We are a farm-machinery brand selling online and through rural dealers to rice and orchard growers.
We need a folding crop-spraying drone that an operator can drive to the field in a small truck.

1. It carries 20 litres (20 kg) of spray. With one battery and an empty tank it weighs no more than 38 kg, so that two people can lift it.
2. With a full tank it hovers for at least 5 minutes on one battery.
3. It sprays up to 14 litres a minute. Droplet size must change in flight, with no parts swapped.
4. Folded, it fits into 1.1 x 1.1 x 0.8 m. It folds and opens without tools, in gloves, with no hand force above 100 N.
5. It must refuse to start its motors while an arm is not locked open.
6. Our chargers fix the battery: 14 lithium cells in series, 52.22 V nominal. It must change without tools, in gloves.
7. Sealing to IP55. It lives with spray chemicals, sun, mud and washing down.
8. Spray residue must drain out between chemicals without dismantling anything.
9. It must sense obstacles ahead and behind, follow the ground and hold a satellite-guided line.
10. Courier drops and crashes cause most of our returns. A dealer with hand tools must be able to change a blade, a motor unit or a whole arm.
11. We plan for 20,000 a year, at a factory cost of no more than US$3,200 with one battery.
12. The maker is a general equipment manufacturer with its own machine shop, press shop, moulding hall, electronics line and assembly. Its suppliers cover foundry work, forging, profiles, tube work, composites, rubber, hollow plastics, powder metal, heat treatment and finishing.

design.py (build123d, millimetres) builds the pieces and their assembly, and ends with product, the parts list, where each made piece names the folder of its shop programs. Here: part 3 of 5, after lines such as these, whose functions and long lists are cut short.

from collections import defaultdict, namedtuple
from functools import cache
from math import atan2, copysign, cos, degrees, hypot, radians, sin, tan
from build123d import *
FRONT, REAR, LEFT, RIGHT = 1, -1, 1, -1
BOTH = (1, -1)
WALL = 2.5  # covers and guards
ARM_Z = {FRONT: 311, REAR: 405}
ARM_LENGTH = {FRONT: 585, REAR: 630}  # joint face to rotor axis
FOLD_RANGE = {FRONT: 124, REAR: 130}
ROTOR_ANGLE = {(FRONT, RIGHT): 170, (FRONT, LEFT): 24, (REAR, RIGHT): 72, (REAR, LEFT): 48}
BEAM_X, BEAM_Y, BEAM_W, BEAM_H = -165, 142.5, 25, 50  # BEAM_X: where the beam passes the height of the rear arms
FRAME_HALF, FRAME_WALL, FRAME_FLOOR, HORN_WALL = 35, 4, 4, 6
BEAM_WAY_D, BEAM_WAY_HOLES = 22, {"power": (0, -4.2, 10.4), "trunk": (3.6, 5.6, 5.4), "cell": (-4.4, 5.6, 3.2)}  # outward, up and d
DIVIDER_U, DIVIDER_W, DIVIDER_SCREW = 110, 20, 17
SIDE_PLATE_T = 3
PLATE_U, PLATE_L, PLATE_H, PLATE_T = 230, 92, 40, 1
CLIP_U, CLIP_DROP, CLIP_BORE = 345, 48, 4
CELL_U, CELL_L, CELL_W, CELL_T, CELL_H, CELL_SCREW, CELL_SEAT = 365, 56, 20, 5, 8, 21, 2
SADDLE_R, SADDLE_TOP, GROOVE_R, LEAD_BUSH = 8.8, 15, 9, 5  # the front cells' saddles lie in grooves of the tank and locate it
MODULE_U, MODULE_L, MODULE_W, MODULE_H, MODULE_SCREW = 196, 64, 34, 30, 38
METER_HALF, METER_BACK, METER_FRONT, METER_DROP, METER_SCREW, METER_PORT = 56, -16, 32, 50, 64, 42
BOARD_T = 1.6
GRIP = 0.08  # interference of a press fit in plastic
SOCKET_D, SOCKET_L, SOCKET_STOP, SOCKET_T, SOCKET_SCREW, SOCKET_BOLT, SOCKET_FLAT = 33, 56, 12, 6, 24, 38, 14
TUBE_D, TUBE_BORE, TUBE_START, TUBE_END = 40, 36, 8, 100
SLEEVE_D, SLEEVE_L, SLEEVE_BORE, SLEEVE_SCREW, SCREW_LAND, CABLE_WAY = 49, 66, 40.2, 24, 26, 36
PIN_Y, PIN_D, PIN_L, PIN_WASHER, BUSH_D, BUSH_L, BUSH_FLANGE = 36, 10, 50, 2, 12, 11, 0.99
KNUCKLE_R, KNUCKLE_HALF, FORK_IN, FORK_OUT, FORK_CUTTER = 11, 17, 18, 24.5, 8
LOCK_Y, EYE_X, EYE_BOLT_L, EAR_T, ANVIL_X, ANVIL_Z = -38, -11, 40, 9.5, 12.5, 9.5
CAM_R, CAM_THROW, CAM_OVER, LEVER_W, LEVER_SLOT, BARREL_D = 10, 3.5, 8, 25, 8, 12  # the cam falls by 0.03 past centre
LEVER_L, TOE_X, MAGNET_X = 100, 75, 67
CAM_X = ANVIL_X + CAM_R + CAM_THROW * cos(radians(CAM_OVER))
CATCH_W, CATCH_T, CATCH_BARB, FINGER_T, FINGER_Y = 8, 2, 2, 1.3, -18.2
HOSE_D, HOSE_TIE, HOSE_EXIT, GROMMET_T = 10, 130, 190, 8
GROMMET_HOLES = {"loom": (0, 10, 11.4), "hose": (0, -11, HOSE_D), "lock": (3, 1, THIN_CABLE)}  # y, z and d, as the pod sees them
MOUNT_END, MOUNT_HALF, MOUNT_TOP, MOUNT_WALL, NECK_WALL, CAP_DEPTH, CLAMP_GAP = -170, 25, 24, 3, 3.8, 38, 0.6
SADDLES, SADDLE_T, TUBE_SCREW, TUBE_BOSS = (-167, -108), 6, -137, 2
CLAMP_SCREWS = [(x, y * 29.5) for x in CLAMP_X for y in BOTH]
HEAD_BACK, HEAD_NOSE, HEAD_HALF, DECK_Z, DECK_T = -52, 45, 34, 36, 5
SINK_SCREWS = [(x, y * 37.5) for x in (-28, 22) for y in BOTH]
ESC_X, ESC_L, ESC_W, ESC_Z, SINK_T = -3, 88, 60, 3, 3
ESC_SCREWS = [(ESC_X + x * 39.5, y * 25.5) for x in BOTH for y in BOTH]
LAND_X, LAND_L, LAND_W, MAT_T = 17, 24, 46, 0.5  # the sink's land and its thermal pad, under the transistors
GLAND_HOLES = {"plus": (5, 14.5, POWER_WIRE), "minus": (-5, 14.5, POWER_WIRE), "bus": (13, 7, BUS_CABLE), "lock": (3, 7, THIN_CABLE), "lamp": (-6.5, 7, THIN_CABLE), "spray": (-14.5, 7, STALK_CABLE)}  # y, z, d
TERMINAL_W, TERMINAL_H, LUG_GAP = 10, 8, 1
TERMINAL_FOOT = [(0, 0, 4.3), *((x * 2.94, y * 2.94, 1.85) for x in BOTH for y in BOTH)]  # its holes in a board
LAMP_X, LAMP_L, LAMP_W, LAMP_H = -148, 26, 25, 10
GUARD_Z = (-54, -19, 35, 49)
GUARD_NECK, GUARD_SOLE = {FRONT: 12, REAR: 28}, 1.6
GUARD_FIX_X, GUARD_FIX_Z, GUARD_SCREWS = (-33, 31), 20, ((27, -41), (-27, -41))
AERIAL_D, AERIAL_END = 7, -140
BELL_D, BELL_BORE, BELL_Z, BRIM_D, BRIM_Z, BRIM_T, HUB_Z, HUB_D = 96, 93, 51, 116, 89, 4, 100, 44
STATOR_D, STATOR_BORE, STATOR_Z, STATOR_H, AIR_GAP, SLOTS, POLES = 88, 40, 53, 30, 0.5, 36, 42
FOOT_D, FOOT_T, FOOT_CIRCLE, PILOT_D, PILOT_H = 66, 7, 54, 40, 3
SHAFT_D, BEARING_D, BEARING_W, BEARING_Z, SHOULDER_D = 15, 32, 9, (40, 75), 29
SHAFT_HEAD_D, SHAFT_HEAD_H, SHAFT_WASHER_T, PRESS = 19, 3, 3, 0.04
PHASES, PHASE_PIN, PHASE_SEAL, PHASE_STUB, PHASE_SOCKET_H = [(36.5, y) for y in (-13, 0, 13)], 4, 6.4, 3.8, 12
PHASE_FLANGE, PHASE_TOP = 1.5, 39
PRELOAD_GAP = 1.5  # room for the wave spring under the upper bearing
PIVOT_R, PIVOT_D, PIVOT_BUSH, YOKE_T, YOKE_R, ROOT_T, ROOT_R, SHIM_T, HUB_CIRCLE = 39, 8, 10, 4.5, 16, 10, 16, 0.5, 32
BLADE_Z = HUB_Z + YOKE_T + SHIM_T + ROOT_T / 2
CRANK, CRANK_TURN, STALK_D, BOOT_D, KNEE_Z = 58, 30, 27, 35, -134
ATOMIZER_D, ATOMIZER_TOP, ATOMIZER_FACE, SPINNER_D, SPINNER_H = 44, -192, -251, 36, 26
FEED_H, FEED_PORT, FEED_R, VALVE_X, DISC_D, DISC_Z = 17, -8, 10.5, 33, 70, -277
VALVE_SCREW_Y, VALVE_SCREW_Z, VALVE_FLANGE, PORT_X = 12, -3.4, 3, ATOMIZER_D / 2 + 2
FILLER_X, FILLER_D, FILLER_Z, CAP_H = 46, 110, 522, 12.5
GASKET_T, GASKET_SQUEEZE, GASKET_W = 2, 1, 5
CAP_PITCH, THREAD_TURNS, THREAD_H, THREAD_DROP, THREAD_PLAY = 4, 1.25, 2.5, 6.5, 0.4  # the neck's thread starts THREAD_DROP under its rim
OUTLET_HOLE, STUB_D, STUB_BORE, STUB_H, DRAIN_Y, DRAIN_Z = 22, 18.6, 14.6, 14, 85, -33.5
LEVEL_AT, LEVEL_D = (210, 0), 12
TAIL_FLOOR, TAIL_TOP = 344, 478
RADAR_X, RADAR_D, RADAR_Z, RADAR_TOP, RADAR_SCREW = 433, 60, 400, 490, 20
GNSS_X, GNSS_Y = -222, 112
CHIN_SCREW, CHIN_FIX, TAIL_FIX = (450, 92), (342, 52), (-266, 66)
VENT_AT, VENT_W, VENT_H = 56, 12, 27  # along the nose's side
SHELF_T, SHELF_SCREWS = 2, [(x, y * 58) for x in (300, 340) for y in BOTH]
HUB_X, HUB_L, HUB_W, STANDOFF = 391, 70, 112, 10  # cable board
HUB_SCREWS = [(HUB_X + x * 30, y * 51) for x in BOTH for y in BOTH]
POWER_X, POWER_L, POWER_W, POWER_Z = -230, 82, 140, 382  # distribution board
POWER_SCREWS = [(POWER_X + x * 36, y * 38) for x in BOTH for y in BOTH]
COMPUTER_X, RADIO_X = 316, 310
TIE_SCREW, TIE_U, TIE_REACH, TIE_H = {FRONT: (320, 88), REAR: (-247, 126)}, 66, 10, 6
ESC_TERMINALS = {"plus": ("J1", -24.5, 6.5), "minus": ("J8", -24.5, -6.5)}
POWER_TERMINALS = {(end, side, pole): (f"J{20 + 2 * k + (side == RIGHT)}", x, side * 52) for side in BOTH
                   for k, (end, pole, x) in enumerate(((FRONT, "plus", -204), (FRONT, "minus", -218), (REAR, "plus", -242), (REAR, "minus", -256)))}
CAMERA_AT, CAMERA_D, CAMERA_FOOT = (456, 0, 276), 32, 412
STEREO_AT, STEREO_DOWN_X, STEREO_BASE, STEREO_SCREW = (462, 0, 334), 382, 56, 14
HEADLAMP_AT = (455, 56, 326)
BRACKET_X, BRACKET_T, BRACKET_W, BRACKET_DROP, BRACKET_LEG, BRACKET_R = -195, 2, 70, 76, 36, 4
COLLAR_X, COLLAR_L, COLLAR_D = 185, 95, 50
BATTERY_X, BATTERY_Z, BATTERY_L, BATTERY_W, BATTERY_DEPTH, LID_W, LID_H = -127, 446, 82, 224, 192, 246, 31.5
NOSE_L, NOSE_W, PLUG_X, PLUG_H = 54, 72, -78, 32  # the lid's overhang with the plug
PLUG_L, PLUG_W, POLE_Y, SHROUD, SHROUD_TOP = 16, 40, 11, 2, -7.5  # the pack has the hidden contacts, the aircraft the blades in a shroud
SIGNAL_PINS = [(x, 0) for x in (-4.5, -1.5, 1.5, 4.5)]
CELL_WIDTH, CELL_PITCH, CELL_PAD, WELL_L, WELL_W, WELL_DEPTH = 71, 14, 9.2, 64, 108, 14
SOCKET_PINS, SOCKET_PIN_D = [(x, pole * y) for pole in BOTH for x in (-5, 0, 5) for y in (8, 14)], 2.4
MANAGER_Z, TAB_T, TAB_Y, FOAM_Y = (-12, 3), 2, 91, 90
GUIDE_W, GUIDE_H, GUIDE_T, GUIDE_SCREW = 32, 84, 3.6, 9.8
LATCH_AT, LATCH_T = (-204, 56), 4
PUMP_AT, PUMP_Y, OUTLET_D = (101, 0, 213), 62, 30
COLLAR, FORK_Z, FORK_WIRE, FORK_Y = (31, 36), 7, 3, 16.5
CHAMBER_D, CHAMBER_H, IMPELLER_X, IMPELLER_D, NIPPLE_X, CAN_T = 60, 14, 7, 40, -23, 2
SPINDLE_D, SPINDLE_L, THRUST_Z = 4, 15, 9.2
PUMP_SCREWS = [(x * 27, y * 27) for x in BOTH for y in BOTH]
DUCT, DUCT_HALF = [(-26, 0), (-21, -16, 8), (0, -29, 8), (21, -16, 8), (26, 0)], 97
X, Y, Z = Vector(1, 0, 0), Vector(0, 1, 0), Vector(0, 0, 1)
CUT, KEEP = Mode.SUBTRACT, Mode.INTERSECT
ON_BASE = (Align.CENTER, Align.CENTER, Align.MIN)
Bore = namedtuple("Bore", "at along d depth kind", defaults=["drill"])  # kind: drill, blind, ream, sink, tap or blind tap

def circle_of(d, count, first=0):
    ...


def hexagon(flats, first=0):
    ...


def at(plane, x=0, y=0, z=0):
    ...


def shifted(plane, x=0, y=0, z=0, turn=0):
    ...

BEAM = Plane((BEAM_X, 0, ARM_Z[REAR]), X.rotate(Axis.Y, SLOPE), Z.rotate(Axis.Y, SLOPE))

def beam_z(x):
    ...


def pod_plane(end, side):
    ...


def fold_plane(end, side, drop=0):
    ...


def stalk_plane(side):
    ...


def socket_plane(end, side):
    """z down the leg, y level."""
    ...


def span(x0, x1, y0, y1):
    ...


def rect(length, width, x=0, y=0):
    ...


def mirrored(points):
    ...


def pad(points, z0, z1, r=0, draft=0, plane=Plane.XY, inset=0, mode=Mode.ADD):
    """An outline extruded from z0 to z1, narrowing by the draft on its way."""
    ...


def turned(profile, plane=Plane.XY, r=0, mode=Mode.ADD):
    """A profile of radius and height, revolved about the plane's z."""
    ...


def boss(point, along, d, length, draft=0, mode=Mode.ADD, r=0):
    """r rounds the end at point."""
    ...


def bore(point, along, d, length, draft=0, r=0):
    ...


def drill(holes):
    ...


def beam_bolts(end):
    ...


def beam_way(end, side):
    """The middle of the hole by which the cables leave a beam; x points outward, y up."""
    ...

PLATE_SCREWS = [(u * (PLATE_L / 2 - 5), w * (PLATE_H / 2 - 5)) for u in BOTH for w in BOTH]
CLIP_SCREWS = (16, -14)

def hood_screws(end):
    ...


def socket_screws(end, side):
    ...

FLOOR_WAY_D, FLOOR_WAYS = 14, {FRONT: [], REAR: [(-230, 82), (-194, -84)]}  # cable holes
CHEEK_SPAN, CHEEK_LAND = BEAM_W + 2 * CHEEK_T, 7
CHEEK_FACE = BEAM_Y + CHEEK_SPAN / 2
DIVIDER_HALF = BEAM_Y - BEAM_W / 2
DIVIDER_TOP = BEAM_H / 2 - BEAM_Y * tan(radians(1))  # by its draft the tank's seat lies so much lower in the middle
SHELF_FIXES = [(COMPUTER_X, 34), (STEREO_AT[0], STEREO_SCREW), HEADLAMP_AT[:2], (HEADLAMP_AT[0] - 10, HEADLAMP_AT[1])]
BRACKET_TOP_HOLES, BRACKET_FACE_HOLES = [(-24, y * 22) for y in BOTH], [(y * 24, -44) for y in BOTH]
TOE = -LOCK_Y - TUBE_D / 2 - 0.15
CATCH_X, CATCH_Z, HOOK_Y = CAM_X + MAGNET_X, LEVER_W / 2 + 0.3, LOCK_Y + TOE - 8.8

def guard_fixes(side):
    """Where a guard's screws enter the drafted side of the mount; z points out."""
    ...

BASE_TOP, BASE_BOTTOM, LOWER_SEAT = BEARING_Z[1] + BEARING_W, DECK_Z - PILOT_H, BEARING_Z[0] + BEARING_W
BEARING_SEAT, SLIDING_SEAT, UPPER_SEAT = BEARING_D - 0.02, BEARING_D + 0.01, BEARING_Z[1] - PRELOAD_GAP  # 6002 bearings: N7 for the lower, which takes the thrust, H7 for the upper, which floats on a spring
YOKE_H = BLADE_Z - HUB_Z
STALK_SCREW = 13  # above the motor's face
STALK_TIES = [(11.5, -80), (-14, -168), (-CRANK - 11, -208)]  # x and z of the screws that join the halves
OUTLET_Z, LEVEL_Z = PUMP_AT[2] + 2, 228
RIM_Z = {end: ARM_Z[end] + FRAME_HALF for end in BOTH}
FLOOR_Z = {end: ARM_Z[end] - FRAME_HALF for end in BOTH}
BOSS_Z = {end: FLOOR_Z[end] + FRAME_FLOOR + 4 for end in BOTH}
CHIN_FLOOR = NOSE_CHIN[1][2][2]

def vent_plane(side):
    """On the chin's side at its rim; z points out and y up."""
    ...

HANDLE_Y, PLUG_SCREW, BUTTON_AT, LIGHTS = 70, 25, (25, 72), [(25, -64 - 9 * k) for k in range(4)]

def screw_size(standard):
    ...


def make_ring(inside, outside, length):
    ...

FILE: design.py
def make_beam_grommet():
    with BuildPart() as grommet:
        boss((0, 0, 0), Z, BEAM_WAY_D + 0.1, 6)
        drill([Bore((x, y, 0), Z, d, 6) for x, y, d in BEAM_WAY_HOLES.values()])
    return grommet.part


def make_hinge_bush():
    with BuildPart() as bush:
        turned([(PIN_D / 2 + 0.02, BUSH_FLANGE), (9, BUSH_FLANGE), (9, 0), ((BUSH_D + PRESS) / 2, 0), ((BUSH_D + PRESS) / 2, -BUSH_L), (PIN_D / 2 + 0.02, -BUSH_L)])
    return bush.part


def make_swing_bolt():
    with BuildPart() as bolt:
        Cylinder(7, 7)
        boss((0, 0, 0), X, 6, EYE_BOLT_L)
        Hole(3.05)
    return bolt.part


def make_barrel_nut():
    with BuildPart() as nut:
        Cylinder(BARREL_D / 2 - 0.03, LEVER_W)
        bore((-6, 0, 0), X, 6, 12)
    return nut.part


def make_arm_tube(end, side):
    """Roll-wrapped carbon tube, along z from the joint face. Screw tips in its holes clock it; a rear one has a slot underneath for the hose."""
    own = tube_plane(end, side)
    up, down = (own.to_local_coords(own.origin + way) for way in (pod_plane(end, side).z_dir, -Z))
    with BuildPart() as tube:
        turned(span(TUBE_BORE / 2, TUBE_D / 2, TUBE_START, ARM_LENGTH[end] - TUBE_END))
        drill([Bore((-TUBE_D, 0, SLEEVE_SCREW), X, 5.1, 2 * TUBE_D), Bore((0, 0, ARM_LENGTH[end] + TUBE_SCREW), up, 5.1, TUBE_D)])
        if end == REAR:
            pad(rect(60, HOSE_D + 3), 12, TUBE_D, 6, plane=Plane((0, 0, HOSE_EXIT), Z, down), mode=CUT)
    return tube.part


def make_tie_mount():
    """From its screw; the tie passes under the bridge."""
    with BuildPart() as mount:
        pad([(-6, 0), (TIE_REACH + 5, 0), (TIE_REACH + 5, TIE_H), (TIE_REACH - 5, TIE_H), (TIE_REACH - 5, 2), (-6, 2)], -5, 5, plane=Plane.XZ)
        pad(rect(6, 2.6, TIE_REACH, 2.9), -5, 5, plane=Plane.XZ, mode=CUT)
        bore((0, 0, 0), Z, 4.5, 2)
    return mount.part


def make_tube_grommet():
    with BuildPart() as grommet:
        boss((0, 0, 0), -X, TUBE_BORE + 0.1, GROMMET_T)
        drill([Bore((0, y, z), -X, d, GROMMET_T) for y, z, d in GROMMET_HOLES.values()])
    return grommet.part


def make_lock_sensor():
    """Potted, and bonded inside the tube under the lever's magnet: it switches only with the arm out and the lever home"""
    with BuildPart() as sensor:
        boss((-9, 0, 0), X, TUBE_BORE - 0.1, 18)
        pad(span(-9, 9, -TUBE_D, 4.5 - TUBE_BORE / 2), -4.5, 4.5, mode=KEEP)
    return sensor.part


def make_floor_grommet(cable):
    r, t = FLOOR_WAY_D / 2, FRAME_FLOOR
    with BuildPart() as grommet:
        turned([(cable / 2 - 0.1, -1.5, 1), (r + 1, -1.5, 1), (r + 1, 0), (r, 0), (r, t), (r + 1, t), (r + 1, t + 1.5, 1), (cable / 2 - 0.1, t + 1.5, 1)])
    return grommet.part


def tube_plane(end, side):
    fold = fold_plane(end, side)
    return Plane(fold.origin, fold.z_dir, fold.x_dir)


def make_stator_core():
    with BuildPart() as core:
        with BuildSketch(Plane.XY.offset(STATOR_Z)):
            Circle(STATOR_D / 2)
            Circle(STATOR_BORE / 2, mode=CUT)
            with PolarLocations(STATOR_D / 2, SLOTS):
                Rectangle(8, 2.5, mode=CUT)
        extrude(amount=STATOR_H)
    return core.part


def make_coil_ends():
    with BuildPart() as coils:
        with BuildSketch():
            Circle(41)
            Circle(23, mode=CUT)
            with PolarLocations(38, SLOTS):
                Rectangle(12, 1.5, mode=CUT)
        extrude(amount=4)
    return coils.part


def make_phase_socket():
    """z = 0 is the board's top; its stub is soldered into the board."""
    r = PHASE_PIN / 2
    with BuildPart() as socket:
        turned([(0, -2.2), (PHASE_STUB / 2 - 0.1, -2.2), (PHASE_STUB / 2 - 0.1, 0), (r + 1.4, 0), (r + 1.4, PHASE_SOCKET_H), (r + 1, PHASE_SOCKET_H), (r, PHASE_SOCKET_H - 1.5), (r, 1), (0, 1)])
    return socket.part


def make_screw_terminal():
    with BuildPart() as terminal:
        add(make_block(TERMINAL_W, TERMINAL_W, 0, TERMINAL_H, holes=TERMINAL_HOLES))
        for x, y, _ in TERMINAL_FOOT[1:]:
            pad(rect(1.1, 1.1, x, y), 0, -2.2)
    return terminal.part


def make_phase_pin():
    r, tip, seat = PHASE_PIN / 2, ESC_Z + BOARD_T + 2, DECK_Z - DECK_T - PHASE_FLANGE
    with BuildPart() as pin:
        turned([(0, tip), (r - 0.7, tip), (r, tip + 1.2), (r, seat - 1.5), (r + 1, seat - 1.5), (r + 1, seat), (r, seat), (r, PHASE_TOP), (0, PHASE_TOP)])
    return pin.part


def make_phase_seal():
    """z = 0 is the underside of the mount's deck."""
    inside, r = PHASE_PIN / 2 + 0.03, PHASE_SEAL / 2 - 0.03
    with BuildPart() as bush:
        turned([(inside, -PHASE_FLANGE), (r + 1, -PHASE_FLANGE), (r + 1, 0), (r, 0), (r, DECK_T + 2), (inside, DECK_T + 2)])
    return bush.part


def make_wave_spring():
    return make_ring(26, BEARING_D - 0.6, PRELOAD_GAP + 0.1)


def make_magnet_set():
    with BuildPart() as magnets:
        with BuildSketch(Plane.XY.offset(STATOR_Z)):
            Circle(BELL_BORE / 2 - 0.03)
            Circle(STATOR_D / 2 + AIR_GAP, mode=CUT)
            with PolarLocations(STATOR_D / 2, POLES):
                Rectangle(4, 1.5, mode=CUT)
        extrude(amount=STATOR_H)
    return magnets.part


def make_block(length, width, z0, z1, r=0, ears=0, ear_z=(0, 3), holes=()):
    """A cased unit; ears is the half distance along y of two lugs."""
    with BuildPart() as block:
        pad(rect(length, width), z0, z1, r)
        if ears:
            pad(rect(12, 2 * ears + 12), *ear_z, 5)
        if holes:
            drill(holes)
    return block.part


def pair(y, z, way, d, depth, x=0):
    return [Bore((x, side * y, z), Z * way, d, depth) for side in BOTH]


def make_aerial():
    foot, neck = GUARD_Z[0], GUARD_NECK[FRONT] / 2
    with BuildPart() as aerial:
        turned([(0, AERIAL_END), (AERIAL_D / 2, AERIAL_END, 3), (AERIAL_D / 2, foot - 4), (neck + 2, foot - 2.5), (neck + 2, foot - 0.95), (neck - 1, foot - 0.95), (neck - 1, foot + 1.8),
                (neck + 3, foot + 1.8), (neck + 3, foot + 4), (2.5, foot + 4), (2, foot + 11), (0, foot + 11)])
        pad(hexagon(2 * neck), foot - 1, foot + 2)
    return aerial.part


def make_atomizer_motor():
    with BuildPart() as motor:
        boss((0, 0, 0), Z, SPINNER_D, SPINNER_H)
        drill(SPINNER_HOLES + [Bore((0, 0, 0), Z, 5.06, 22)])
    return motor.part


def make_atomizer_shaft():
    seat = DISC_Z - ATOMIZER_FACE
    with BuildPart() as shaft:
        turned([(0, seat - 7), (2.5, seat - 7), (2.5, seat + 5), (3.5, seat + 5), (3.5, -0.1), (2.5, -0.1), (2.5, 21.9), (0, 21.9)])
        for y in BOTH:
            pad(span(-3, 3, y * 2, y * 3), seat - 7, seat + 5, mode=CUT)
    return shaft.part


def make_valve():
    """z = 0 is the axis of its outlet; its flange has a seat for an O-ring 7 x 1.5."""
    face = PORT_X - VALVE_X
    with BuildPart() as valve:
        turned([(0, -9), (8.5, -9, 2), (8.5, 24), (7, 24), (7, 34), (0, 34)])
        pad(rect(2 * VALVE_SCREW_Y + 7, 15), face, face + VALVE_FLANGE, 3, plane=Plane.YZ)
        bore((face, 0, 0), X, 10.8, 1.2)
        boss((0, 0, 0), -X, 6.8, 4 - face)
        drill([Bore((0, 0, 34), -Z, 6, 37), Bore((0, 0, 0), -X, 5, 20), *(Bore((face, y * VALVE_SCREW_Y, VALVE_SCREW_Z - FEED_PORT), X, 3.2, VALVE_FLANGE) for y in BOTH)])
    return valve.part

def make_pump_motor():
    with BuildPart() as motor:
        pad(rect(CHAMBER_D + 6, CHAMBER_D + 6), 0, 2, 6)
        turned([(0, 0), (21, 0), (21, 44, 4), (0, 44)], Plane((IMPELLER_X, 0, 0)))
        drill([Bore((x, y, 0), Z, 3.8, 2) for x, y in PUMP_SCREWS] + [Bore((NIPPLE_X, 0, 0), Z, 13, 2), Bore((IMPELLER_X, 0, 0), Z, 32, 6), Bore((IMPELLER_X, 0, 0), Z, 5.06, 38)])
    return motor.part


def make_pump_rotor():
    with BuildPart() as rotor:
        turned([(0, 0.3), (15, 0.3), (15, 5), (2.5, 5), (2.5, 37.9), (0, 37.9)])
    return rotor.part


def make_o_ring(inside, cord):
    with BuildPart() as ring:
        Torus((inside + cord) / 2, cord / 2)
    return ring.part


def make_impeller_bush():
    """The magnets pull its flange against the thrust ring."""
    r, top = SPINDLE_D / 2 + 0.03, THRUST_Z - 0.2
    with BuildPart() as bush:
        turned([(r, 2), (3.5 + PRESS / 2, 2), (3.5 + PRESS / 2, 8), (5, 8), (5, top), (r, top)])
    return bush.part


def make_vent_valve():
    with BuildPart() as valve:
        turned([(0, -1.6), (9, -0.4), (9, 0), (1.5, 0), (1.5, WALL), (2, WALL), (1.2, WALL + 2), (0, WALL + 2)])
    return valve.part


def make_tank_grommet(stem, hole, flange, high):
    """A top hat, drawn free. The stem squeezes it by a sixth against the drilled hole, so it seals in any wall from 2 to 7 thick, and across the pinch-off weld."""
    inside = stem / 2 - 0.35
    with BuildPart() as grommet:
        turned([(inside, -high), (flange / 2, -high), (flange / 2, 0), (hole / 2 + GRIP, 0), (hole / 2 + GRIP, 8), (hole / 2 - 0.8, 9.5), (inside, 9.5)])
    return grommet.part


def make_strainer():
    """A thimble, whose taper wedges in the pump housing's stub."""
    r, shoulder = STUB_BORE / 2 + GRIP / 2, STUB_H + 1
    with BuildPart() as strainer:
        turned([(r - 0.6, 1), (r, 1), (r + 0.13, shoulder), (8.6, shoulder), (8.6, 64), (0, 64), (0, 63), (7.8, 63), (7.8, shoulder + 1), (r - 0.6, shoulder + 1)])
        with Locations((0, 0, 39.5)), PolarLocations(8.5, 8):
            Box(4, 3, 45, mode=CUT)
    return strainer.part


def make_drain_plug():
    with BuildPart() as plug:
        turned([(0, -7), (6, -7), (6, 0), (8, 0), (8, 2), (0, 2)])
        pad(hexagon(12), 2, 6)
    return plug.part


def make_fork_clip():
    with BuildPart() as fork:
        with BuildLine():
            FilletPolyline((22, FORK_Y), (-30, FORK_Y), (-30, -FORK_Y), (22, -FORK_Y), radius=8)
        with BuildSketch(Plane((22, FORK_Y, 0), z_dir=X)):
            Circle(FORK_WIRE / 2)
        sweep()
    return fork.part


def make_level_sensor():
    with BuildPart() as sensor:
        turned([(0, -30), (9, -30, 3), (11, -6), (14, -6), (14, -1.5), (LEVEL_D / 2, -1.5), (LEVEL_D / 2, 9.5), (LEVEL_D / 2 + 0.5, 9.5), (LEVEL_D / 2, 12.5), (LEVEL_D / 2, 40), (0, 40)])
    return sensor.part


def make_flow_meter():
    """Two channels, each in from the front and out to its side. It hangs upright from a foot on the sloping divider"""
    foot = Plane((0, 0, 0), BEAM.x_dir, BEAM.z_dir)
    with BuildPart() as meter:
        pad(rect(16, 2 * METER_SCREW + 12), 0, -3, 5, plane=foot)
        pad(span(-7, 5, -METER_PORT, METER_PORT), -1.5, 14 - METER_DROP, 2)
        pad(span(METER_BACK, METER_FRONT, -METER_DROP - 14, 16 - METER_DROP), -METER_HALF, METER_HALF, 6, plane=Plane.XZ)
        for y in BOTH:
            drill([Bore(at(foot, 0, y * METER_SCREW), -foot.z_dir, 4.5, 3), Bore((METER_FRONT, y * METER_PORT, -METER_DROP), -X, 7, METER_FRONT + 3),
                   Bore((0, y * METER_HALF, -METER_DROP), Y * -y, 7.5, METER_HALF - METER_PORT)])
    return meter.part


def make_load_cell(end):
    """A front cell has a saddle, and a bush that takes its lead into the beam; the rear one a pad that follows the tank's draft"""
    with BuildPart() as cell:
        if end == FRONT:
            turned(mirrored([(0, CELL_W / 2 - 0.1), (SADDLE_R, CELL_W / 2 - 0.1, 7)]), Plane((0, 0, SADDLE_TOP - SADDLE_R), -Z, X))
            split(bisect_by=Plane.XY.offset(CELL_T))
            boss((0, 9, 0), -Z, 8.6, LEAD_BUSH)
        else:
            pad([(-13, CELL_T), (13, CELL_T), (13, CELL_H + 0.2), (0, CELL_H), (-13, CELL_H + 0.2)], -8, 8, plane=Plane.YZ)
        pad(rect(CELL_W, CELL_L), 0, CELL_T, 3)
        drill(pair(CELL_SCREW, 0, 1, 4.5, CELL_SEAT) + pair(CELL_SCREW, CELL_SEAT, 1, 8.5, CELL_T))
    return cell.part


def make_front_radar():
    with BuildPart() as radar:
        turned([(0, 0), (RADAR_D / 2, 0), (RADAR_D / 2, 12), (RADAR_D / 2 - 0.8, 12.5), (RADAR_D / 2, 13), (RADAR_D / 2, RADAR_TOP - RADAR_Z, 6), (0, RADAR_TOP - RADAR_Z)])
        drill(RADAR_HOLES)
    return radar.part


def make_satellite_antenna():
    with BuildPart() as antenna:
        turned([(0, -10), (6, -10), (6, 0), (23, 0), (22, 9), (16.5, 13), (16, 34, 3), (0, 34)])
    return antenna.part


def make_camera_base():
    """From the tilt axis."""
    foot, floor = CAMERA_FOOT - CAMERA_AT[0], CHIN_FLOOR + WALL - CAMERA_AT[2]
    with BuildPart() as base:
        pad(rect(14, 52, foot), floor, floor + 9, 3)
        for side in BOTH:
            pad([(foot - 7, floor + 2), (foot + 7, floor + 4), (3.5, -8, 6), (6.5, 10, 6), (foot - 7, floor + 20)], side * 17, side * 24, plane=Plane.XZ)
        drill(CAMERA_HOLES + [Bore((0, -22, 0), Y, 6.06, 44)])
    return base.part


def make_camera_head():
    with BuildPart() as head:
        Sphere(CAMERA_D / 2)
        boss((0, -21.9, 0), Y, 6, 43.8)
        boss((0, 0, 0), X, 14, CAMERA_D / 2 + 1.5)
        bore((CAMERA_D / 2 + 1.5, 0, 0), -X, 10, 1)
    return head.part


def make_stereo_camera(way):
    """Screwed on by its face z = 0; the lenses look along way."""
    with BuildPart() as camera:
        add(make_block(22, STEREO_BASE + 18, 0, -23, 3, holes=STEREO_HOLES))
        for side in BOTH:
            boss((0, side * STEREO_BASE / 2, -15) if way == X else (-3, side * STEREO_BASE / 2, -20), way, 12, 23)
    return camera.part


def make_headlamp():
    with BuildPart() as lamp:
        pad(rect(22, 14, -5), 0, -16, 2)
        boss((-18, 0, HEADLAMP_AT[2] - RIM_Z[FRONT]), X, 20, 36)
        drill(HEADLAMP_HOLES)
    return lamp.part


def make_cell_stack():
    """Fourteen pouch cells in series, taped into a block. A foam pad at each end presses it and takes 7% of swelling"""
    with BuildPart() as stack:
        with BuildSketch(Plane.XY.offset(WALL - BATTERY_DEPTH)):
            Rectangle(60, 13 * CELL_PITCH)
            with GridLocations(0, CELL_PITCH, 1, 14):
                RectangleRounded(CELL_WIDTH, CELL_PITCH - 0.2, 5)
        extrude(amount=BATTERY_DEPTH - WALL + MANAGER_Z[0] - TAB_T)
        pad(span(-CELL_WIDTH / 2, CELL_WIDTH / 2, WALL - BATTERY_DEPTH, 0), -BATTERY_W, BATTERY_W, 2, plane=Plane.XZ, mode=KEEP)
    return stack.part


def make_battery_manager():
    with BuildPart() as unit:
        pad(rect(68, 206), *MANAGER_Z, 4)
        for side in BOTH:
            pad(rect(16, 16, -18, side * POLE_Y), 3, 9)
        boss((*BUTTON_AT, 3), Z, 12, LID_H - 2)
        for place in LIGHTS:
            boss((*place, 3), Z, 4, LID_H - 3)
        drill(MANAGER_HOLES)
    return unit.part


def make_battery_plug():
    """Its contacts lie deep in narrow slots, and are live only while the aircraft bridges two of the signal contacts."""
    with BuildPart() as plug:
        add(make_block(20, 2 * PLUG_SCREW + 8, -WALL, -WALL - 2, 3, holes=pair(PLUG_SCREW, -WALL, -1, 3.2, 2)))
        pad(rect(PLUG_L, PLUG_W), 9, 2 - PLUG_H, 2)
        pad(rect(PLUG_L, PLUG_W), 2 - PLUG_H, -PLUG_H, 2, 30)
        for side in BOTH:
            pad(rect(3.06, 15, 0, side * POLE_Y), -PLUG_H, 21 - PLUG_H, mode=CUT)
        drill(PLUG_HOLES + [Bore((x, y, -PLUG_H), Z, 1.26, 14) for x, y in SIGNAL_PINS])
    return plug.part


def make_battery_socket():
    floor, high = (BATTERY_Z + z - POWER_Z - BOARD_T for z in (-PLUG_H - 1.5, SHROUD_TOP))
    with BuildPart() as socket:
        pad(rect(PLUG_L, PLUG_W), 0, high, 2, inset=-SHROUD - 0.5)
        pad(rect(PLUG_L, PLUG_W), floor, high, 2, inset=-0.5, mode=CUT)
        with Locations(*((x, y, -3.5) for x, y in SOCKET_PINS)):
            Cylinder(SOCKET_PIN_D / 2 - 0.15, 3.5, align=ON_BASE)
        for side in BOTH:
            pad(rect(3, 14, 0, side * POLE_Y), floor, floor + 20)
        for x, y in SIGNAL_PINS:
            boss((x, y, floor), Z, 1.2, 12)
    return socket.part


def make_socket_collar():
    """Hugs the socket's shroud, and presses up against the tail hood round its hole"""
    with BuildPart() as collar:
        pad(rect(PLUG_L + 18, PLUG_W + 30), RIM_Z[REAR] - 12, RIM_Z[REAR] + 1, 5)
        pad(rect(PLUG_L, PLUG_W), RIM_Z[REAR] - 12, RIM_Z[REAR], 2, inset=-SHROUD - 0.3, mode=CUT)
        pad(rect(22, 2 * PLUG_SCREW + 10), RIM_Z[REAR] + 1, BATTERY_Z + SHROUD_TOP, 4, 3, mode=CUT)
    return collar.part


SPINNER_HOLES = pair(12.5, 0, 1, 3, 7) + [Bore((0, y * SPINNER_D / 2, STALK_SCREW), Y * -y, 3, 6) for y in BOTH]
SLEEVE_NUT_HOLES = [Bore((0, 0, CHEEK_SPAN), -Z, 6, 20)]
TERMINAL_HOLES = [Bore((0, 0, TERMINAL_H), -Z, 4, TERMINAL_H)]
RADAR_HOLES, REAR_RADAR_HOLES = pair(RADAR_SCREW, 0, 1, 4, 9), [Bore((23, y, 0), -X, 4, 9) for y, z in BRACKET_FACE_HOLES]
CAMERA_HOLES = pair(12, CHIN_FLOOR + WALL - CAMERA_AT[2], 1, 3, 7, CAMERA_FOOT - CAMERA_AT[0])
STEREO_HOLES, HEADLAMP_HOLES = pair(STEREO_SCREW, 0, -1, 3, 7), [Bore((x, 0, 0), -Z, 3, 7) for x in (0, -10)]
COMPUTER_HOLES, MANAGER_HOLES, PLUG_HOLES = pair(34, 0, 1, 3, 7), pair(POLE_Y, 9, -1, 4, 8, -18), pair(POLE_Y, 9, -1, 4, 8)


# ---------------------------------------------------------------- Where each copy stands, what holds it, and the order of assembly

PLACES, BODIES, FASTENERS = defaultdict(list), defaultdict(list, frame=[]), {}
JOINS, JOINTS, LIMBS, COUPLES, STOPS, DRIVES, HARNESSES, NAMED = [], [], [], [], [], [], [], {}
CORNERS = [(FRONT, RIGHT), (FRONT, LEFT), (REAR, LEFT), (REAR, RIGHT)]
END_NAME, SIDE_NAME = {FRONT: "front", REAR: "rear"}, {LEFT: "left", RIGHT: "right"}
SCREW_NAME = {"ISO4762": "Cap screw", "ISO7380": "Button screw", "ISO4026": "Set screw", "TAPPING": "Tapping screw"}


def corner_name(end, side):
    return f"{END_NAME[end]} {SIDE_NAME[side]}"


def put(piece, plane=Plane.XY, body="frame", key=None):
    PLACES[piece].append(plane.location)
    BODIES[body].append(copy := f"{piece}-{len(PLACES[piece])}")
    NAMED[piece, key] = copy
    return copy


def facing(point, way):
    return Plane(Vector(point), z_dir=way)


def step(copies, way=None, travel=40):
    copies = [copies] if isinstance(copies, str) else copies
    return {"put": copies} if way is None else {"put": copies, "from": way, "travel": travel}


def group(name, steps, way, travel):
    return [{"group": name, "steps": steps}, step("@" + name, way, travel)]


def screws(standard, points, way, body="frame", locked_in=None):
    """One step: screws whose heads bear at the points and look along way."""
    kind, size = standard.split()
    FASTENERS[piece := f"{SCREW_NAME[kind]} {size}"] = standard
    copies = [put(piece, facing(p, way), body) for p in points]
    for copy in copies if locked_in else []:
        join(copy, locked_in, "glue")
    return step(copies, way, screw_size(standard)[2] + 3)


def join(a, b, how):
    JOINS.append([a, b, how])


def hinge(name, on, point, axis, **more):
    JOINTS.append({"name": name, "type": "hinge", "on": on, "moves": name, "at": point, "axis": axis, **more})


def fit_terminals(board_copy, top, places, body="frame"):
    """Screw terminals for ring lugs, on the plane of a board's top."""
    blocks = [put("Screw terminal", shifted(top, x, y), body, (board_copy, name)) for name, (_, x, y) in places.items()]
    for block in blocks:
        join(block, board_copy, "solder")
    return [step(blocks, top.z_dir), screws("ISO7380 M4x8", [at(top, x, y, TERMINAL_H + LUG_GAP) for _, x, y in places.values()], top.z_dir, body)]


def fit_frame():
    front, rear = put("Front frame", Plane.XY.offset(ARM_Z[FRONT])), put("Rear frame", Plane.XY.offset(ARM_Z[REAR]))
    right, left = put("Right beam", shifted(BEAM, y=-BEAM_Y)), put("Left beam", shifted(BEAM, y=BEAM_Y))
    outer = BEAM_Y + BEAM_W / 2
    steps = [step(put("Divider", shifted(BEAM, DIVIDER_U))), step(right, -Y), step(left, Y)]
    for side in BOTH:
        guide = Plane((BATTERY_X, side * DIVIDER_HALF, BATTERY_Z - WALL), X * -side, Y * -side)
        steps += [step(put("Side plate", Plane(at(BEAM, DIVIDER_U, side * outer + SIDE_PLATE_T * (side == LEFT)), BEAM.x_dir, -Y)), Y * side),
                  screws("ISO7380 M5x40", [at(BEAM, DIVIDER_U, side * (outer + SIDE_PLATE_T), w * DIVIDER_SCREW) for w in BOTH], Y * side),
                  step(put("Battery guide", guide), Y * -side), screws("ISO7380 M4x8", [at(guide, x * GUIDE_SCREW, guide.origin.Z - beam_z(BATTERY_X), GUIDE_T) for x in BOTH], Y * -side)]
        seat = Plane(at(BEAM, TIE_U, side * BEAM_Y, -BEAM_H / 2), -BEAM.x_dir, -BEAM.z_dir)
        steps += [step(put("Tie mount", seat, key=side), seat.z_dir), screws("ISO7380 M4x6", [at(seat, z=2)], seat.z_dir)]
    for end, frame in ((FRONT, front), (REAR, rear)):
        steps.append(step(frame, X * end))
        for side in BOTH:
            grommet = put("Beam grommet", beam_way(end, side).offset(-3), key=(end, side))
            join(grommet, frame, "press")
            steps += [step([put("Sleeve nut", facing((x, side * (CHEEK_FACE - CHEEK_SPAN), z), Y * side)) for x, z in beam_bolts(end)], Y * -side),
                      step([put("Beam washer", facing((x, side * CHEEK_FACE, z), Y * side)) for x, z in beam_bolts(end)], Y * side),
                      screws("ISO7380 M6x16", [(x, side * (CHEEK_FACE + 1.6), z) for x, z in beam_bolts(end)], Y * side), step(grommet, X * end, 12)]
            seat = Plane((TIE_SCREW[end][0], side * TIE_SCREW[end][1], BOSS_Z[end]), Y * -side, Z)
            steps += [step(put("Tie mount", seat, key=(end, side)), Z, 70), screws("ISO7380 M4x8", [at(seat, z=2)], Z)]
    plate, clip = (Plane(at(BEAM, u, -outer), BEAM.x_dir, -Y) for u in (PLATE_U, CLIP_U))
    steps += [step(put("Type plate", plate), -Y), screws("ISO7380 M3x4", [at(plate, u, w, PLATE_T) for u, w in PLATE_SCREWS], -Y),
              step(put("Cable clip", clip), -Y), screws("ISO7380 M3x6", [at(clip, 0, w, WALL) for w in CLIP_SCREWS], -Y)]
    for side, cell in CELL_PLANES.items():
        NAMED["Load cell", side] = put("Front load cell" if side else "Rear load cell", cell)
        steps += [step(NAMED["Load cell", side], BEAM.z_dir), screws("ISO7380 M4x6" if side else "ISO7380 M4x8", [at(cell, 0, y * CELL_SCREW, CELL_SEAT) for y in BOTH], BEAM.z_dir)]
    steps += [step(put("Flow meter", Plane(METER.origin)), -BEAM.z_dir), screws("ISO7380 M4x8", [at(METER, 0, y * METER_SCREW, -3) for y in BOTH], -BEAM.z_dir),
              step(put("Spray module", MODULE), -BEAM.z_dir), screws("ISO7380 M4x8", [at(MODULE, 0, y * MODULE_SCREW, -4) for y in BOTH], -BEAM.z_dir)]
    return steps


CELL_PLANES = {**{side: shifted(BEAM, CELL_U, side * BEAM_Y, BEAM_H / 2, -90) for side in BOTH}, 0: shifted(BEAM, DIVIDER_U, 0, DIVIDER_TOP)}
METER, MODULE = shifted(BEAM, DIVIDER_U, 0, -BEAM_H / 2), shifted(BEAM, MODULE_U, -BEAM_Y, -BEAM_H / 2, -90)


def fit_skid(side):
    steps = [step(put(f"{SIDE_NAME[side].title()} skid"))]
    for end in BOTH:
        p = socket_plane(end, side)
        steps += [step(put(f"{END_NAME[end].title()} leg socket", p), -p.z_dir, 50), screws("ISO7380 M5x35", [at(p, SOCKET_FLAT, 0, SOCKET_BOLT)], p.x_dir),
                  step(put("Lock nut M5", facing(at(p, -SOCKET_FLAT, 0, SOCKET_BOLT), -p.x_dir)), -p.x_dir, 14)]
    return group(f"{SIDE_NAME[side]} skid", steps, -Z, 40) + [screws("ISO4762 M6x16", [p - Z * SOCKET_T for end in BOTH for p in socket_screws(end, side)], -Z)]


def fit_motor(name, pod, key):
    """An outrunner: the bell's shaft runs in two bearings in the stator base."""
    arm, rotor, up = name + " fold", name + " rotor", pod.z_dir
    base, core = put("Stator base", pod, arm, key), put("Stator core", pod, arm)
    coils = [put("Stator coil ends", pod.offset(z), arm, key) for z in (STATOR_Z + STATOR_H, STATOR_Z - 4)]
    outer, inner = ([put(piece, pod.offset(z), body) for z in BEARING_Z] for piece, body in (("Bearing outer ring", arm), ("Bearing inner ring", rotor)))
    bell, shaft, ring, magnets = (put(piece, rotor_plane(*key), rotor, key) for piece in ("Motor bell", "Motor shaft", "Rotor ring", "Rotor magnets"))
    for a, b, how in ((core, base, "glue"), (outer[0], base, "press"), (shaft, bell, "press"), (ring, bell, "press"), (magnets, ring, "glue")):
        join(a, b, how)  # the press fits go together with retaining compound
    hinge(rotor, arm, pod.origin, up)
    DRIVES.append({"joint": rotor, "by": [core, magnets], "rated": 8, "peak": 15, "speed": 2900 * 6})  # capped by the controllers; a quarter of 58 kg takes 1,830 rpm and 7.5 N m; 15 N m lift twice that
    return [step(base), step([outer[0], inner[0]], -up), step(put("Bearing spacer", pod.offset(LOWER_SEAT), rotor), up), step(put("Bearing wave spring", pod.offset(UPPER_SEAT - 0.05), arm), up),
            step([outer[1], inner[1]], up), step([core, *coils], up, 45),
            *group(name + " bell", [step(bell), step(shaft, up, 65), step(ring, -up, 60), step(magnets, -up, 60)], up, 60),
            step(put("Shaft washer", pod.offset(BEARING_Z[0] - SHAFT_WASHER_T), rotor), -up), screws("ISO7380 M6x12", [at(pod, z=BEARING_Z[0] - SHAFT_WASHER_T)], -up, rotor, shaft)]


def fit_atomizer(side, arm):
    stalk, name = stalk_plane(side), f"{SIDE_NAME[side]} atomizer"
    face, up, across = shifted(stalk, -CRANK, 0, ATOMIZER_FACE), stalk.z_dir, stalk.y_dir
    motor, shaft, feed = put("Atomizer motor", face, arm, side), put("Atomizer shaft", face, name), put("Feed piece", face, arm)
    valve, disc = put("Spray valve", shifted(face, VALVE_X, 0, FEED_PORT), arm, side), put("Atomizer disc", shifted(stalk, -CRANK, 0, DISC_Z), name, side)
    right, left = put("Stalk right", stalk, arm, side), put("Stalk left", stalk, arm, side)
    hinge(name, arm, face.origin, up)
    DRIVES.append({"joint": name, "by": [motor, shaft], "rated": 0.1, "peak": 0.25, "speed": 15000 * 6})  # full speed up to 3 l/min, 5,900 rpm at 8
    spinner = [step([motor, shaft]), step(feed, -up), screws("ISO7380 M3x8", [at(face, 0, y * 12.5, -WALL) for y in BOTH], -up, arm), step(disc, -up),
               step(put("Lock nut M5", facing(at(stalk, -CRANK, 0, DISC_Z), -up), name), -up, 12)]
    return [*spinner, step(right, -across), step(left, across), screws("TAPPING 2.9x9.5", [at(stalk, x, WALL, z) for x, z in STALK_TIES], across, arm),
            step(put("Valve seal", facing(at(face, PORT_X + 0.6, 0, FEED_PORT), stalk.x_dir), arm), stalk.x_dir, 10), step(valve, stalk.x_dir, 10),
            screws("TAPPING 2.9x9.5", [at(face, PORT_X + VALVE_FLANGE, y * VALVE_SCREW_Y, VALVE_SCREW_Z) for y in BOTH], stalk.x_dir, arm),
            *(screws("ISO7380 M3x8", [at(face, 0, y * ATOMIZER_D / 2, STALK_SCREW)], across * y, arm) for y in BOTH)]


def fit_arm(end, side):
    name, key, fold, pod = corner_name(end, side), (end, side), fold_plane(end, side), pod_plane(end, side)
    arm, bolt, lever = name + " fold", name + " swing bolt", name + " lock"
    out, up, across, pin = pod.x_dir, pod.z_dir, pod.y_dir, fold.z_dir * copysign(1, fold.z_dir.Z)
    sleeve, sensor = put("Hinge sleeve", fold, arm, key), put("Lock sensor", shifted(fold, CATCH_X), arm, key)
    catch = put("Lock catch", Plane(at(fold, CATCH_X - CATCH_W / 2), fold.y_dir, out), arm)
    tube = NAMED["Tube", key] = put(f"{name.capitalize()} arm tube", tube_plane(end, side), arm)
    anvils = screws("ISO4026 M8x12", [at(fold, ANVIL_X - 12, LOCK_Y, z * ANVIL_Z) for z in BOTH], -out, arm, sleeve)  # hard seats for the cam, which set its preload
    steps = [step(sleeve), anvils, step(tube, out, 70), step(sensor, -out, 110), step(catch, out, 460), step(grommet := put("Tube grommet", shifted(pod, -TUBE_END), arm, key), out)]
    if key == (FRONT, LEFT):
        steps.append(step(collar := put("Arm collar", tube_plane(end, side).offset(COLLAR_X), arm), out, 320))
        join(collar, tube, "glue")
    for z in BOTH:
        bush = put("Hinge bush", facing(at(fold, 0, PIN_Y, z * KNUCKLE_HALF), fold.z_dir * z), arm)
        steps += [step(bush, fold.z_dir * z), screws("ISO4026 M5x8", [at(fold, SLEEVE_SCREW, 0, z * (TUBE_BORE / 2 + 8))], fold.z_dir * z, arm, sleeve)]
        join(bush, sleeve, "press")

    mount, sink = put("Motor mount", pod, arm, key), put("Controller sink", pod, arm, key)
    # Three pins are potted into the deck. The winding's tails are soldered to their tops, in the open, and the controller plugs onto them from below
    esc, top = put("Motor controller", pod.offset(ESC_Z), arm, key), pod.offset(ESC_Z + BOARD_T)
    sockets, seal = [put("Phase socket", shifted(top, x, y), arm) for x, y in PHASES], put("Controller seal", pod, arm, key)
    controller = [step(sink), step(mat := put("Thermal pad", shifted(pod, LAND_X, 0, ESC_Z - MAT_T), arm), up),
                  *group(name + " board", [step(esc), step(sockets, up), *fit_terminals(esc, top, ESC_TERMINALS, arm)], up, 40),
                  screws("ISO7380 M3x6", [at(top, x, y) for x, y in ESC_SCREWS], up, arm), step(seal, up)]
    for socket in sockets:
        join(socket, esc, "solder")
    if end == FRONT:
        controller.append(step(blank := put("Blanking plug", facing(at(pod, HEAD_BACK - 3, *GLAND_HOLES["spray"][:2]), out), arm), -out, 12))
        join(blank, seal, "press")
    pins, bushes = ([put(piece, shifted(pod, x, y, z), arm, (key, y)) for x, y in PHASES] for piece, z in (("Phase pin", 0), ("Phase seal", DECK_Z - DECK_T)))
    for phase_pin, bush in zip(pins, bushes):
        join(phase_pin, bush, "glue")
        join(bush, mount, "glue")
    head = [*fit_motor(name, pod, key), step(mount, -up), screws("ISO7380 M5x12", [at(pod, x, y, DECK_Z - DECK_T) for x, y in circle_of(FOOT_CIRCLE, 4, 45)], -up, arm, NAMED["Stator base", key]),
            step(bushes, -up), step(pins, -up), *group(name + " controller", controller, -up, 40), screws("ISO7380 M3x8", [at(pod, x, y, -SINK_T) for x, y in SINK_SCREWS], -up, arm)]
    lamp = shifted(pod, LAMP_X, 0, MOUNT_WALL - CAP_DEPTH)
    cap, lens, led = put("Clamp cap", pod, arm, key), put("Red lens" if end == FRONT else "Green lens", lamp, arm), put("Arm lamp", lamp.offset(1.5), arm, key)
    steps += [*group(name + " power head", head, up, 60), *group(name + " cap", [step(cap), step(lens, up), step(led, up)], -up, 40),
              screws("ISO4762 M4x12", [at(pod, x, y, -6) for x, y in CLAMP_SCREWS], -up, arm), screws("ISO7380 M5x8", [at(pod, TUBE_SCREW, 0, MOUNT_TOP + TUBE_BOSS)], up, arm, mount)]

    right, left = (put(f"{END_NAME[end].title()} guard {half}", pod, arm, key) for half in ("right", "left"))
    steps += [step(right, -across, 70)]
    steps += [step(put("Rod aerial", pod, arm, key), across, 60)] if end == FRONT else group(name + " stalk", fit_atomizer(side, arm), across, 60)
    steps += [step(left, across, 70), screws("TAPPING 2.9x13", [at(pod, x, 5, z) for x, z in GUARD_SCREWS], across, arm)]
    for half in BOTH:
        fixes = [Plane(pod.location * fix.location) for fix in guard_fixes(half)]
        steps.append(screws("ISO7380 M3x6", [at(fix, z=WALL) for fix in fixes], fixes[0].z_dir, arm))
    for a, b, how in ((sensor, tube, "glue"), (catch, tube, "glue"), (tube, sleeve, "glue"), (mount, tube, "clamp"), (lens, cap, "glue"), (led, lens, "glue"), (mat, sink, "glue"),
                      (cap, tube, "clamp"), (grommet, tube, "press")):
        join(a, b, how)

    frame, axis, cam = f"{END_NAME[end].title()} frame-1", at(fold, 0, PIN_Y), shifted(fold, CAM_X, LOCK_Y)
    handle, dowel = put("Lock lever", cam, lever), put("Swing bolt pin", shifted(fold, EYE_X, LOCK_Y, -10))
    magnet = put("Lock magnet", facing(at(cam, MAGNET_X, TOE - 0.2), -fold.y_dir), lever)
    lock = [step(handle), step(magnet, fold.y_dir, 10), step(put("Barrel nut", cam, bolt), pin, 22), step(put("Swing bolt", shifted(fold, EYE_X, LOCK_Y), bolt), -out, 25)]
    join(magnet, handle, "glue")
    LIMBS.append({"name": name + " catch", "of": catch, "box": [[HOOK_Y - 10, CATCH_Z - 3, -1], [FINGER_Y, CATCH_Z + 6, CATCH_W + 1]],
                  "at": at(fold, CATCH_X, FINGER_Y, CATCH_Z + FINGER_T / 2), "axis": -out, "range": [0, CATCH_LIFT]})
    join(dowel, frame, "press")
    hinge(bolt, "frame", at(fold, EYE_X, LOCK_Y), -fold.z_dir, range=[0, BOLT_RANGE[end]], after={name + " catch": CATCH_LIFT, lever: LEVER_SWING}, holds_by="hand")
    hinge(lever, bolt, cam.origin, -fold.z_dir, range=[0, LEVER_RANGE], after={name + " catch": CATCH_LIFT}, holds_by=[handle, anvils["put"][0]])
    # The cam holds the arm open; folded, it is held by the fork's friction, set to 4.5 N m against 1.4 of its weight
    hinge(arm, "frame", axis, fold.z_dir, range=[0, FOLD_RANGE[end]], after=before_folding(end, side), holds_by=[handle, anvils["put"][0]])
    STOPS.append({"joint": arm, "at": 0, "between": [sleeve, frame]})
    return [*group(name + " arm", steps, out, 60),
            step(put("Hinge washer", facing(axis + pin * FORK_OUT, pin)), pin), step(put("Hinge pin", facing(axis + pin * (FORK_OUT + PIN_WASHER), pin)), pin, 70),
            step(put("Lock nut M8", facing(axis - pin * FORK_OUT, -pin)), -pin, 16),
            *group(name + " lock", lock, -fold.y_dir, 30), step(dowel, pin, 25)]


LEVER_RANGE, LEVER_SWING, BOLT_SWING, BLADE_RANGE, BLADE_SWING, PARKED, CATCH_LIFT = 120, 80, 42, 108, 90, 8, 11
BOLT_RANGE = {FRONT: 43, REAR: 59}


def rotor_plane(end, side):
    pod = pod_plane(end, side)
    return shifted(pod, turn=ROTOR_ANGLE[end, side] - degrees(atan2(pod.x_dir.Y, pod.x_dir.X)))


def stowed_blades(end, side):
    """Both blades trail along the arm, turned a little away from the tank."""
    pod, name = pod_plane(end, side), corner_name(end, side)
    turn = degrees(atan2(pod.x_dir.Y, pod.x_dir.X)) - ROTOR_ANGLE[end, side] + 90 + PARKED * end * side
    return {name + " rotor": round((turn + 180) % 360 - 180), name + " blade 1": BLADE_SWING, name + " blade 2": -BLADE_SWING}


def before_folding(end, side):
    name = corner_name(end, side)
    first = {} if end == FRONT else {**before_folding(FRONT, side), corner_name(FRONT, side) + " fold": FOLD_RANGE[FRONT]}
    return {**first, **stowed_blades(end, side), name + " catch": CATCH_LIFT, name + " lock": LEVER_SWING, name + " swing bolt": BOLT_SWING}


def fit_rotor(end, side):
    """Each blade's bolt comes out upward, with a spanner on its nut from the side. The shim under its head lets the nut set the washers' friction."""
    name, hub = corner_name(end, side), rotor_plane(end, side)
    rotor, up, top = name + " rotor", hub.z_dir, BLADE_Z + YOKE_H
    steps = [step(put("Blade clamp", hub.offset(HUB_Z), rotor))]
    for k in (1, 2):
        body, root = f"{name} blade {k}", shifted(shifted(hub, turn=180 * (k - 1)), PIVOT_R, 0, BLADE_Z)
        hand = "ccw" if end == -side else "cw"
        blade_copy, spar, bush = put("Blade " + hand, root, body), put("Blade spar " + hand, root, body), put("Blade bush", root.offset(0.1 - ROOT_T / 2), body)
        shims = [put("Blade washer", root.offset(z), rotor) for z in (-ROOT_T / 2 - SHIM_T, ROOT_T / 2)]
        steps += [step(shims[0], up), *group(body, [step(spar), step(blade_copy, up), step(bush, up)], up, 40), step(shims[1], up)]
        join(bush, blade_copy, "press")
        join(blade_copy, spar, "overmould")
        hinge(body, rotor, root.origin, up, range=[-BLADE_RANGE, BLADE_RANGE], holds_by=[shims[1], blade_copy])
    steps += [step(put("Blade clamp", Plane(at(hub, z=top), hub.x_dir, -up), rotor), up),
              *(step([put(piece, shifted(hub, x * PIVOT_R, 0, top + z), rotor) for x in BOTH], up, 35) for piece, z in (("Blade bolt shim", 0), ("Blade bolt", SHIM_T))),
              step([put("Blade nut", facing(at(hub, x * PIVOT_R, 0, HUB_Z), -up), rotor) for x in BOTH], -up, 18)]
    return group(name + " propeller", steps, up, 40) + [screws("ISO4762 M5x30", [at(hub, x, y, top) for x, y in circle_of(HUB_CIRCLE, 4, 45)], up, rotor, NAMED["Motor bell", (end, side)])]

def fit_nose():
    rim, floor = RIM_Z[FRONT], FLOOR_Z[FRONT]
    deck, down = rim + SHELF_T, Plane((STEREO_DOWN_X, 0, CHIN_FLOOR + WALL), X, -Z)
    shelf = [step(put("Avionics shelf", Plane.XY.offset(rim))), step(put("Flight computer", Plane((COMPUTER_X, 0, deck))), Z),
             screws("ISO7380 M3x8", [(COMPUTER_X, y * 34, rim) for y in BOTH], -Z), step([put("Board spacer", Plane((x, y, deck))) for x, y in HUB_SCREWS], Z),
             screws("ISO7380 M3x6", [(x, y, rim) for x, y in HUB_SCREWS], -Z), step(put("Cable board", Plane.XY.offset(deck + STANDOFF)), Z),
             screws("ISO7380 M3x6", [(x, y, deck + STANDOFF + BOARD_T) for x, y in HUB_SCREWS], Z),
             step([put("Forward stereo camera", Plane((STEREO_AT[0], 0, rim))), *(put("Headlamp", Plane((HEADLAMP_AT[0], y * HEADLAMP_AT[1], rim)), key=y) for y in BOTH)], -Z),
             screws("ISO7380 M3x8", [(x, y, deck) for x, y in mirrored(SHELF_FIXES[1:])], Z)]
    base, head = put("Camera gimbal", Plane(CAMERA_AT)), put("Camera head", Plane(CAMERA_AT), "camera tilt")
    shell, membranes = put("Nose chin"), {side: put("Vent membrane", shifted(vent_plane(side), 0, -VENT_H / 2 - 2.2, -WALL)) for side in BOTH}
    for membrane in membranes.values():
        join(membrane, shell, "glue")
    chin = [step(shell), *(step(membranes[side], -vent_plane(side).z_dir, 10) for side in BOTH), {"put": [base, head], "path": [[0, 0, 1], [-40, 0, 0], [0, 0, 110]]}, step(put("Downward stereo camera", down), Z, 110),
            screws("ISO7380 M3x8", [(x, side * y, CHIN_FLOOR) for side in BOTH for x, y in ((STEREO_DOWN_X, STEREO_SCREW), (CAMERA_FOOT, 12))], -Z)]
    hood_steps = [step(put("Nose hood")), step(put("Front radar", Plane((RADAR_X, 0, RADAR_Z))), Z), screws("ISO7380 M4x10", [(RADAR_X, y * RADAR_SCREW, RADAR_Z - WALL) for y in BOTH], -Z)]
    hinge("camera tilt", "frame", CAMERA_AT, Y, range=[-15, 90])
    DRIVES.append({"joint": "camera tilt", "by": [base, head], "rated": 0.03, "peak": 0.06, "speed": 90})
    seat = BOSS_Z[FRONT]
    return [step(put("Radio module", Plane((RADIO_X, 0, seat))), Z, 70), screws("ISO7380 M4x10", [(RADIO_X, y * 34, seat + 3) for y in BOTH], Z),
            *group("avionics", shelf, Z, 40), screws("ISO7380 M4x10", [(x, y, deck) for x, y in SHELF_SCREWS], Z),
            *group("chin", chin, X, 170), screws("ISO7380 M4x10", [(CHIN_FIX[0], y * CHIN_FIX[1], floor - WALL) for y in BOTH], -Z),
            *group("nose hood", hood_steps, Z, 60), screws("ISO7380 M4x10", [(x, y, rim + WALL) for x, y in hood_screws(FRONT)], Z),
            screws("TAPPING 2.9x9.5", [(CHIN_SCREW[0], y * CHIN_SCREW[1], rim - WALL) for y in BOTH], -Z)]


REAR_RADAR = Plane((BRACKET_X - BRACKET_T - 23, 0, FLOOR_Z[REAR] + BRACKET_FACE_HOLES[0][1]))


def fit_power():
    top, floor = POWER_Z + BOARD_T, FLOOR_Z[REAR]
    power, socket = put("Distribution board", Plane.XY.offset(POWER_Z)), put("Battery socket", Plane((BATTERY_X + PLUG_X, 0, top)))
    join(socket, power, "solder")
    join(collar := put("Socket collar", Plane((BATTERY_X + PLUG_X, 0, 0))), socket, "press")
    return [step([put(name + " cable grommet", Plane((x, y, floor))) for name, (x, y) in zip(("Sensor", "Spray"), FLOOR_WAYS[REAR])], -Z, 10),
            *group("power board", [step(power), step(socket, Z), *fit_terminals(power, Plane.XY.offset(top), POWER_TERMINALS)], Z, 70), screws("ISO7380 M3x8", [(x, y, top) for x, y in POWER_SCREWS], Z), step(collar, Z),
            step(put("Radar bracket", Plane((BRACKET_X, 0, floor))), -Z), screws("ISO7380 M4x10", [(BRACKET_X + x, y, floor - BRACKET_T) for x, y in BRACKET_TOP_HOLES], -Z),
            step(put("Rear radar", REAR_RADAR), -X), screws("ISO7380 M4x10", [(BRACKET_X, y, floor + z) for y, z in BRACKET_FACE_HOLES], X)]


def fit_tail():
    steps = [step(put("Tail hood")), step([put("Satellite antenna", Plane((GNSS_X, y * GNSS_Y, TAIL_TOP)), key=y) for y in BOTH], Z),
             step([put("Antenna nut", facing((GNSS_X, y * GNSS_Y, TAIL_TOP - WALL), -Z)) for y in BOTH], -Z, 12)]
    return [step(put("Tail tray"), -Z, 80), screws("ISO7380 M4x10", [(TAIL_FIX[0], y * TAIL_FIX[1], FLOOR_Z[REAR] - WALL) for y in BOTH], -Z),
            *group("tail hood", steps, Z, 60), screws("ISO7380 M4x10", [(x, y, RIM_Z[REAR] + WALL) for x, y in hood_screws(REAR)], Z)]


def fit_latch():
    seat = Plane((*LATCH_AT, TAIL_TOP))
    latch, spring = put("Battery latch", seat, "battery latch"), put("Latch wave washer", seat.offset(LATCH_T))
    hinge("battery latch", "frame", seat.origin, Z, holds_by=[spring, latch])
    return [step(latch, Z), step(spring, Z), step(put("Latch washer", seat.offset(LATCH_T + 0.5)), Z), screws("TAPPING 3.5x13", [at(seat, z=LATCH_T + 1.5)], Z)]


def pump_plane(side):
    return shifted(Plane(PUMP_AT), y=side * PUMP_Y)


def fit_tank():
    tank, housing = put("Tank"), put("Pump housing", Plane(PUMP_AT))
    pumps = [step(housing)]
    for side in BOTH:
        name, floor = f"{SIDE_NAME[side]} pump", pump_plane(side)
        rim, axis = floor.offset(CHAMBER_H), shifted(floor, IMPELLER_X)
        plug = put("Duct plug", Plane(at(Plane(PUMP_AT), y=side * DUCT_HALF), X * -side, Y * side))
        wall, spindle = put("Pump wall", rim, key=side), put("Pump spindle", axis.offset(CHAMBER_H - SPINDLE_L))
        wheel, magnet, bush = (put(piece, axis.offset(z), name + " impeller") for piece, z in (("Impeller", 0), ("Impeller magnet", 8), ("Impeller bush", 0)))
        motor, rotor = put("Pump motor", rim.offset(CAN_T), key=side), put("Pump rotor", axis.offset(CHAMBER_H + CAN_T), name)
        tied = PUMP_SCREWS[-1:] if side == RIGHT else []
        pumps += [step(plug, Y * side), step(put("Drain plug", facing(at(Plane(PUMP_AT), 0, side * DRAIN_Y, DRAIN_Z), -Z)), -Z, 12), step(put("Pump seal", rim.offset(-0.8)), Z),
                  *group(name + " head", [step(wall), step(spindle, -Z), step(put("Thrust ring", axis.offset(THRUST_Z)), -Z), *group(name + " wheel", [step(wheel), step(bush, Z), step(magnet, Z)], -Z, 20)], Z, 30),
                  step([motor, rotor], Z), *(step(put("Tie mount", shifted(rim, *place, CAN_T + 2, 180), key="pump"), Z) for place in tied),
                  screws("TAPPING 3.5x13", [at(rim, *place, CAN_T + 2 + 2 * (place in tied)) for place in PUMP_SCREWS], Z)]
        for a, b, how in ((plug, housing, "weld"), (spindle, wall, "press"), (bush, wheel, "press"), (magnet, wheel, "weld")):
            join(a, b, how)
        hinge(name, "frame", axis.origin, Z)
        hinge(name + " impeller", "frame", axis.origin, Z)
        COUPLES.append({"follows": name + " impeller", "drive": name, "ratio": 1, "between": [magnet, rotor]})  # no gears: the magnets pull through the wall
        DRIVES.append({"joint": name, "by": [motor, rotor], "rated": 0.11, "peak": 0.2, "speed": 10000 * 6})  # 8 l/min against 1.5 bar takes 0.07 N m
    mouth = Plane((FILLER_X, 0, FILLER_Z))
    cap, gasket = put("Tank cap", mouth.offset(GASKET_T), "tank cap"), put("Cap gasket", mouth.offset(-GASKET_SQUEEZE), "tank cap")
    sensor, fork = put("Level sensor", Plane((*LEVEL_AT, LEVEL_Z))), put("Fork clip", Plane(PUMP_AT).offset(FORK_Z))
    JOINTS.append({"name": "tank cap", "type": "screw", "on": "frame", "moves": "tank cap", "at": mouth.origin, "axis": Z, "pitch": CAP_PITCH, "range": [0, 360 * THREAD_TURNS], "comes_out": True, "holds_by": [gasket, tank]})
    join(gasket, cap, "press")
    join(fork, housing, "clamp")
    for side in CELL_PLANES:
        join(tank, NAMED["Load cell", side], "rests")
    join(sensor, grommet := put("Sensor grommet", Plane((*LEVEL_AT, LEVEL_Z))), "press")
    join(grommet, tank, "press")
    join(strainer := put("Strainer", Plane(PUMP_AT)), housing, "press")
    steps = [step(tank), step(grommet, -Z), step(sensor, -Z, 50), *group("pumps", pumps + [step(strainer, Z), step(put("Outlet seal", Plane((PUMP_AT[0], 0, OUTLET_Z))), Z, 80)], -Z, 90), step(fork, -X, 50),
             {"group": "tank cap", "steps": [step(cap), step(gasket, -Z), step(put("Vent valve", mouth.offset(GASKET_T), "tank cap"), -Z)]}, {**step("@tank cap", Z, 16), "lead": CAP_PITCH, "at": mouth.origin}]
    return [{"group": "tank", "steps": steps}, {"put": ["@tank"], "path": [[0, 0, 20], [9, 0, 50], [0, 0, 230]]}]
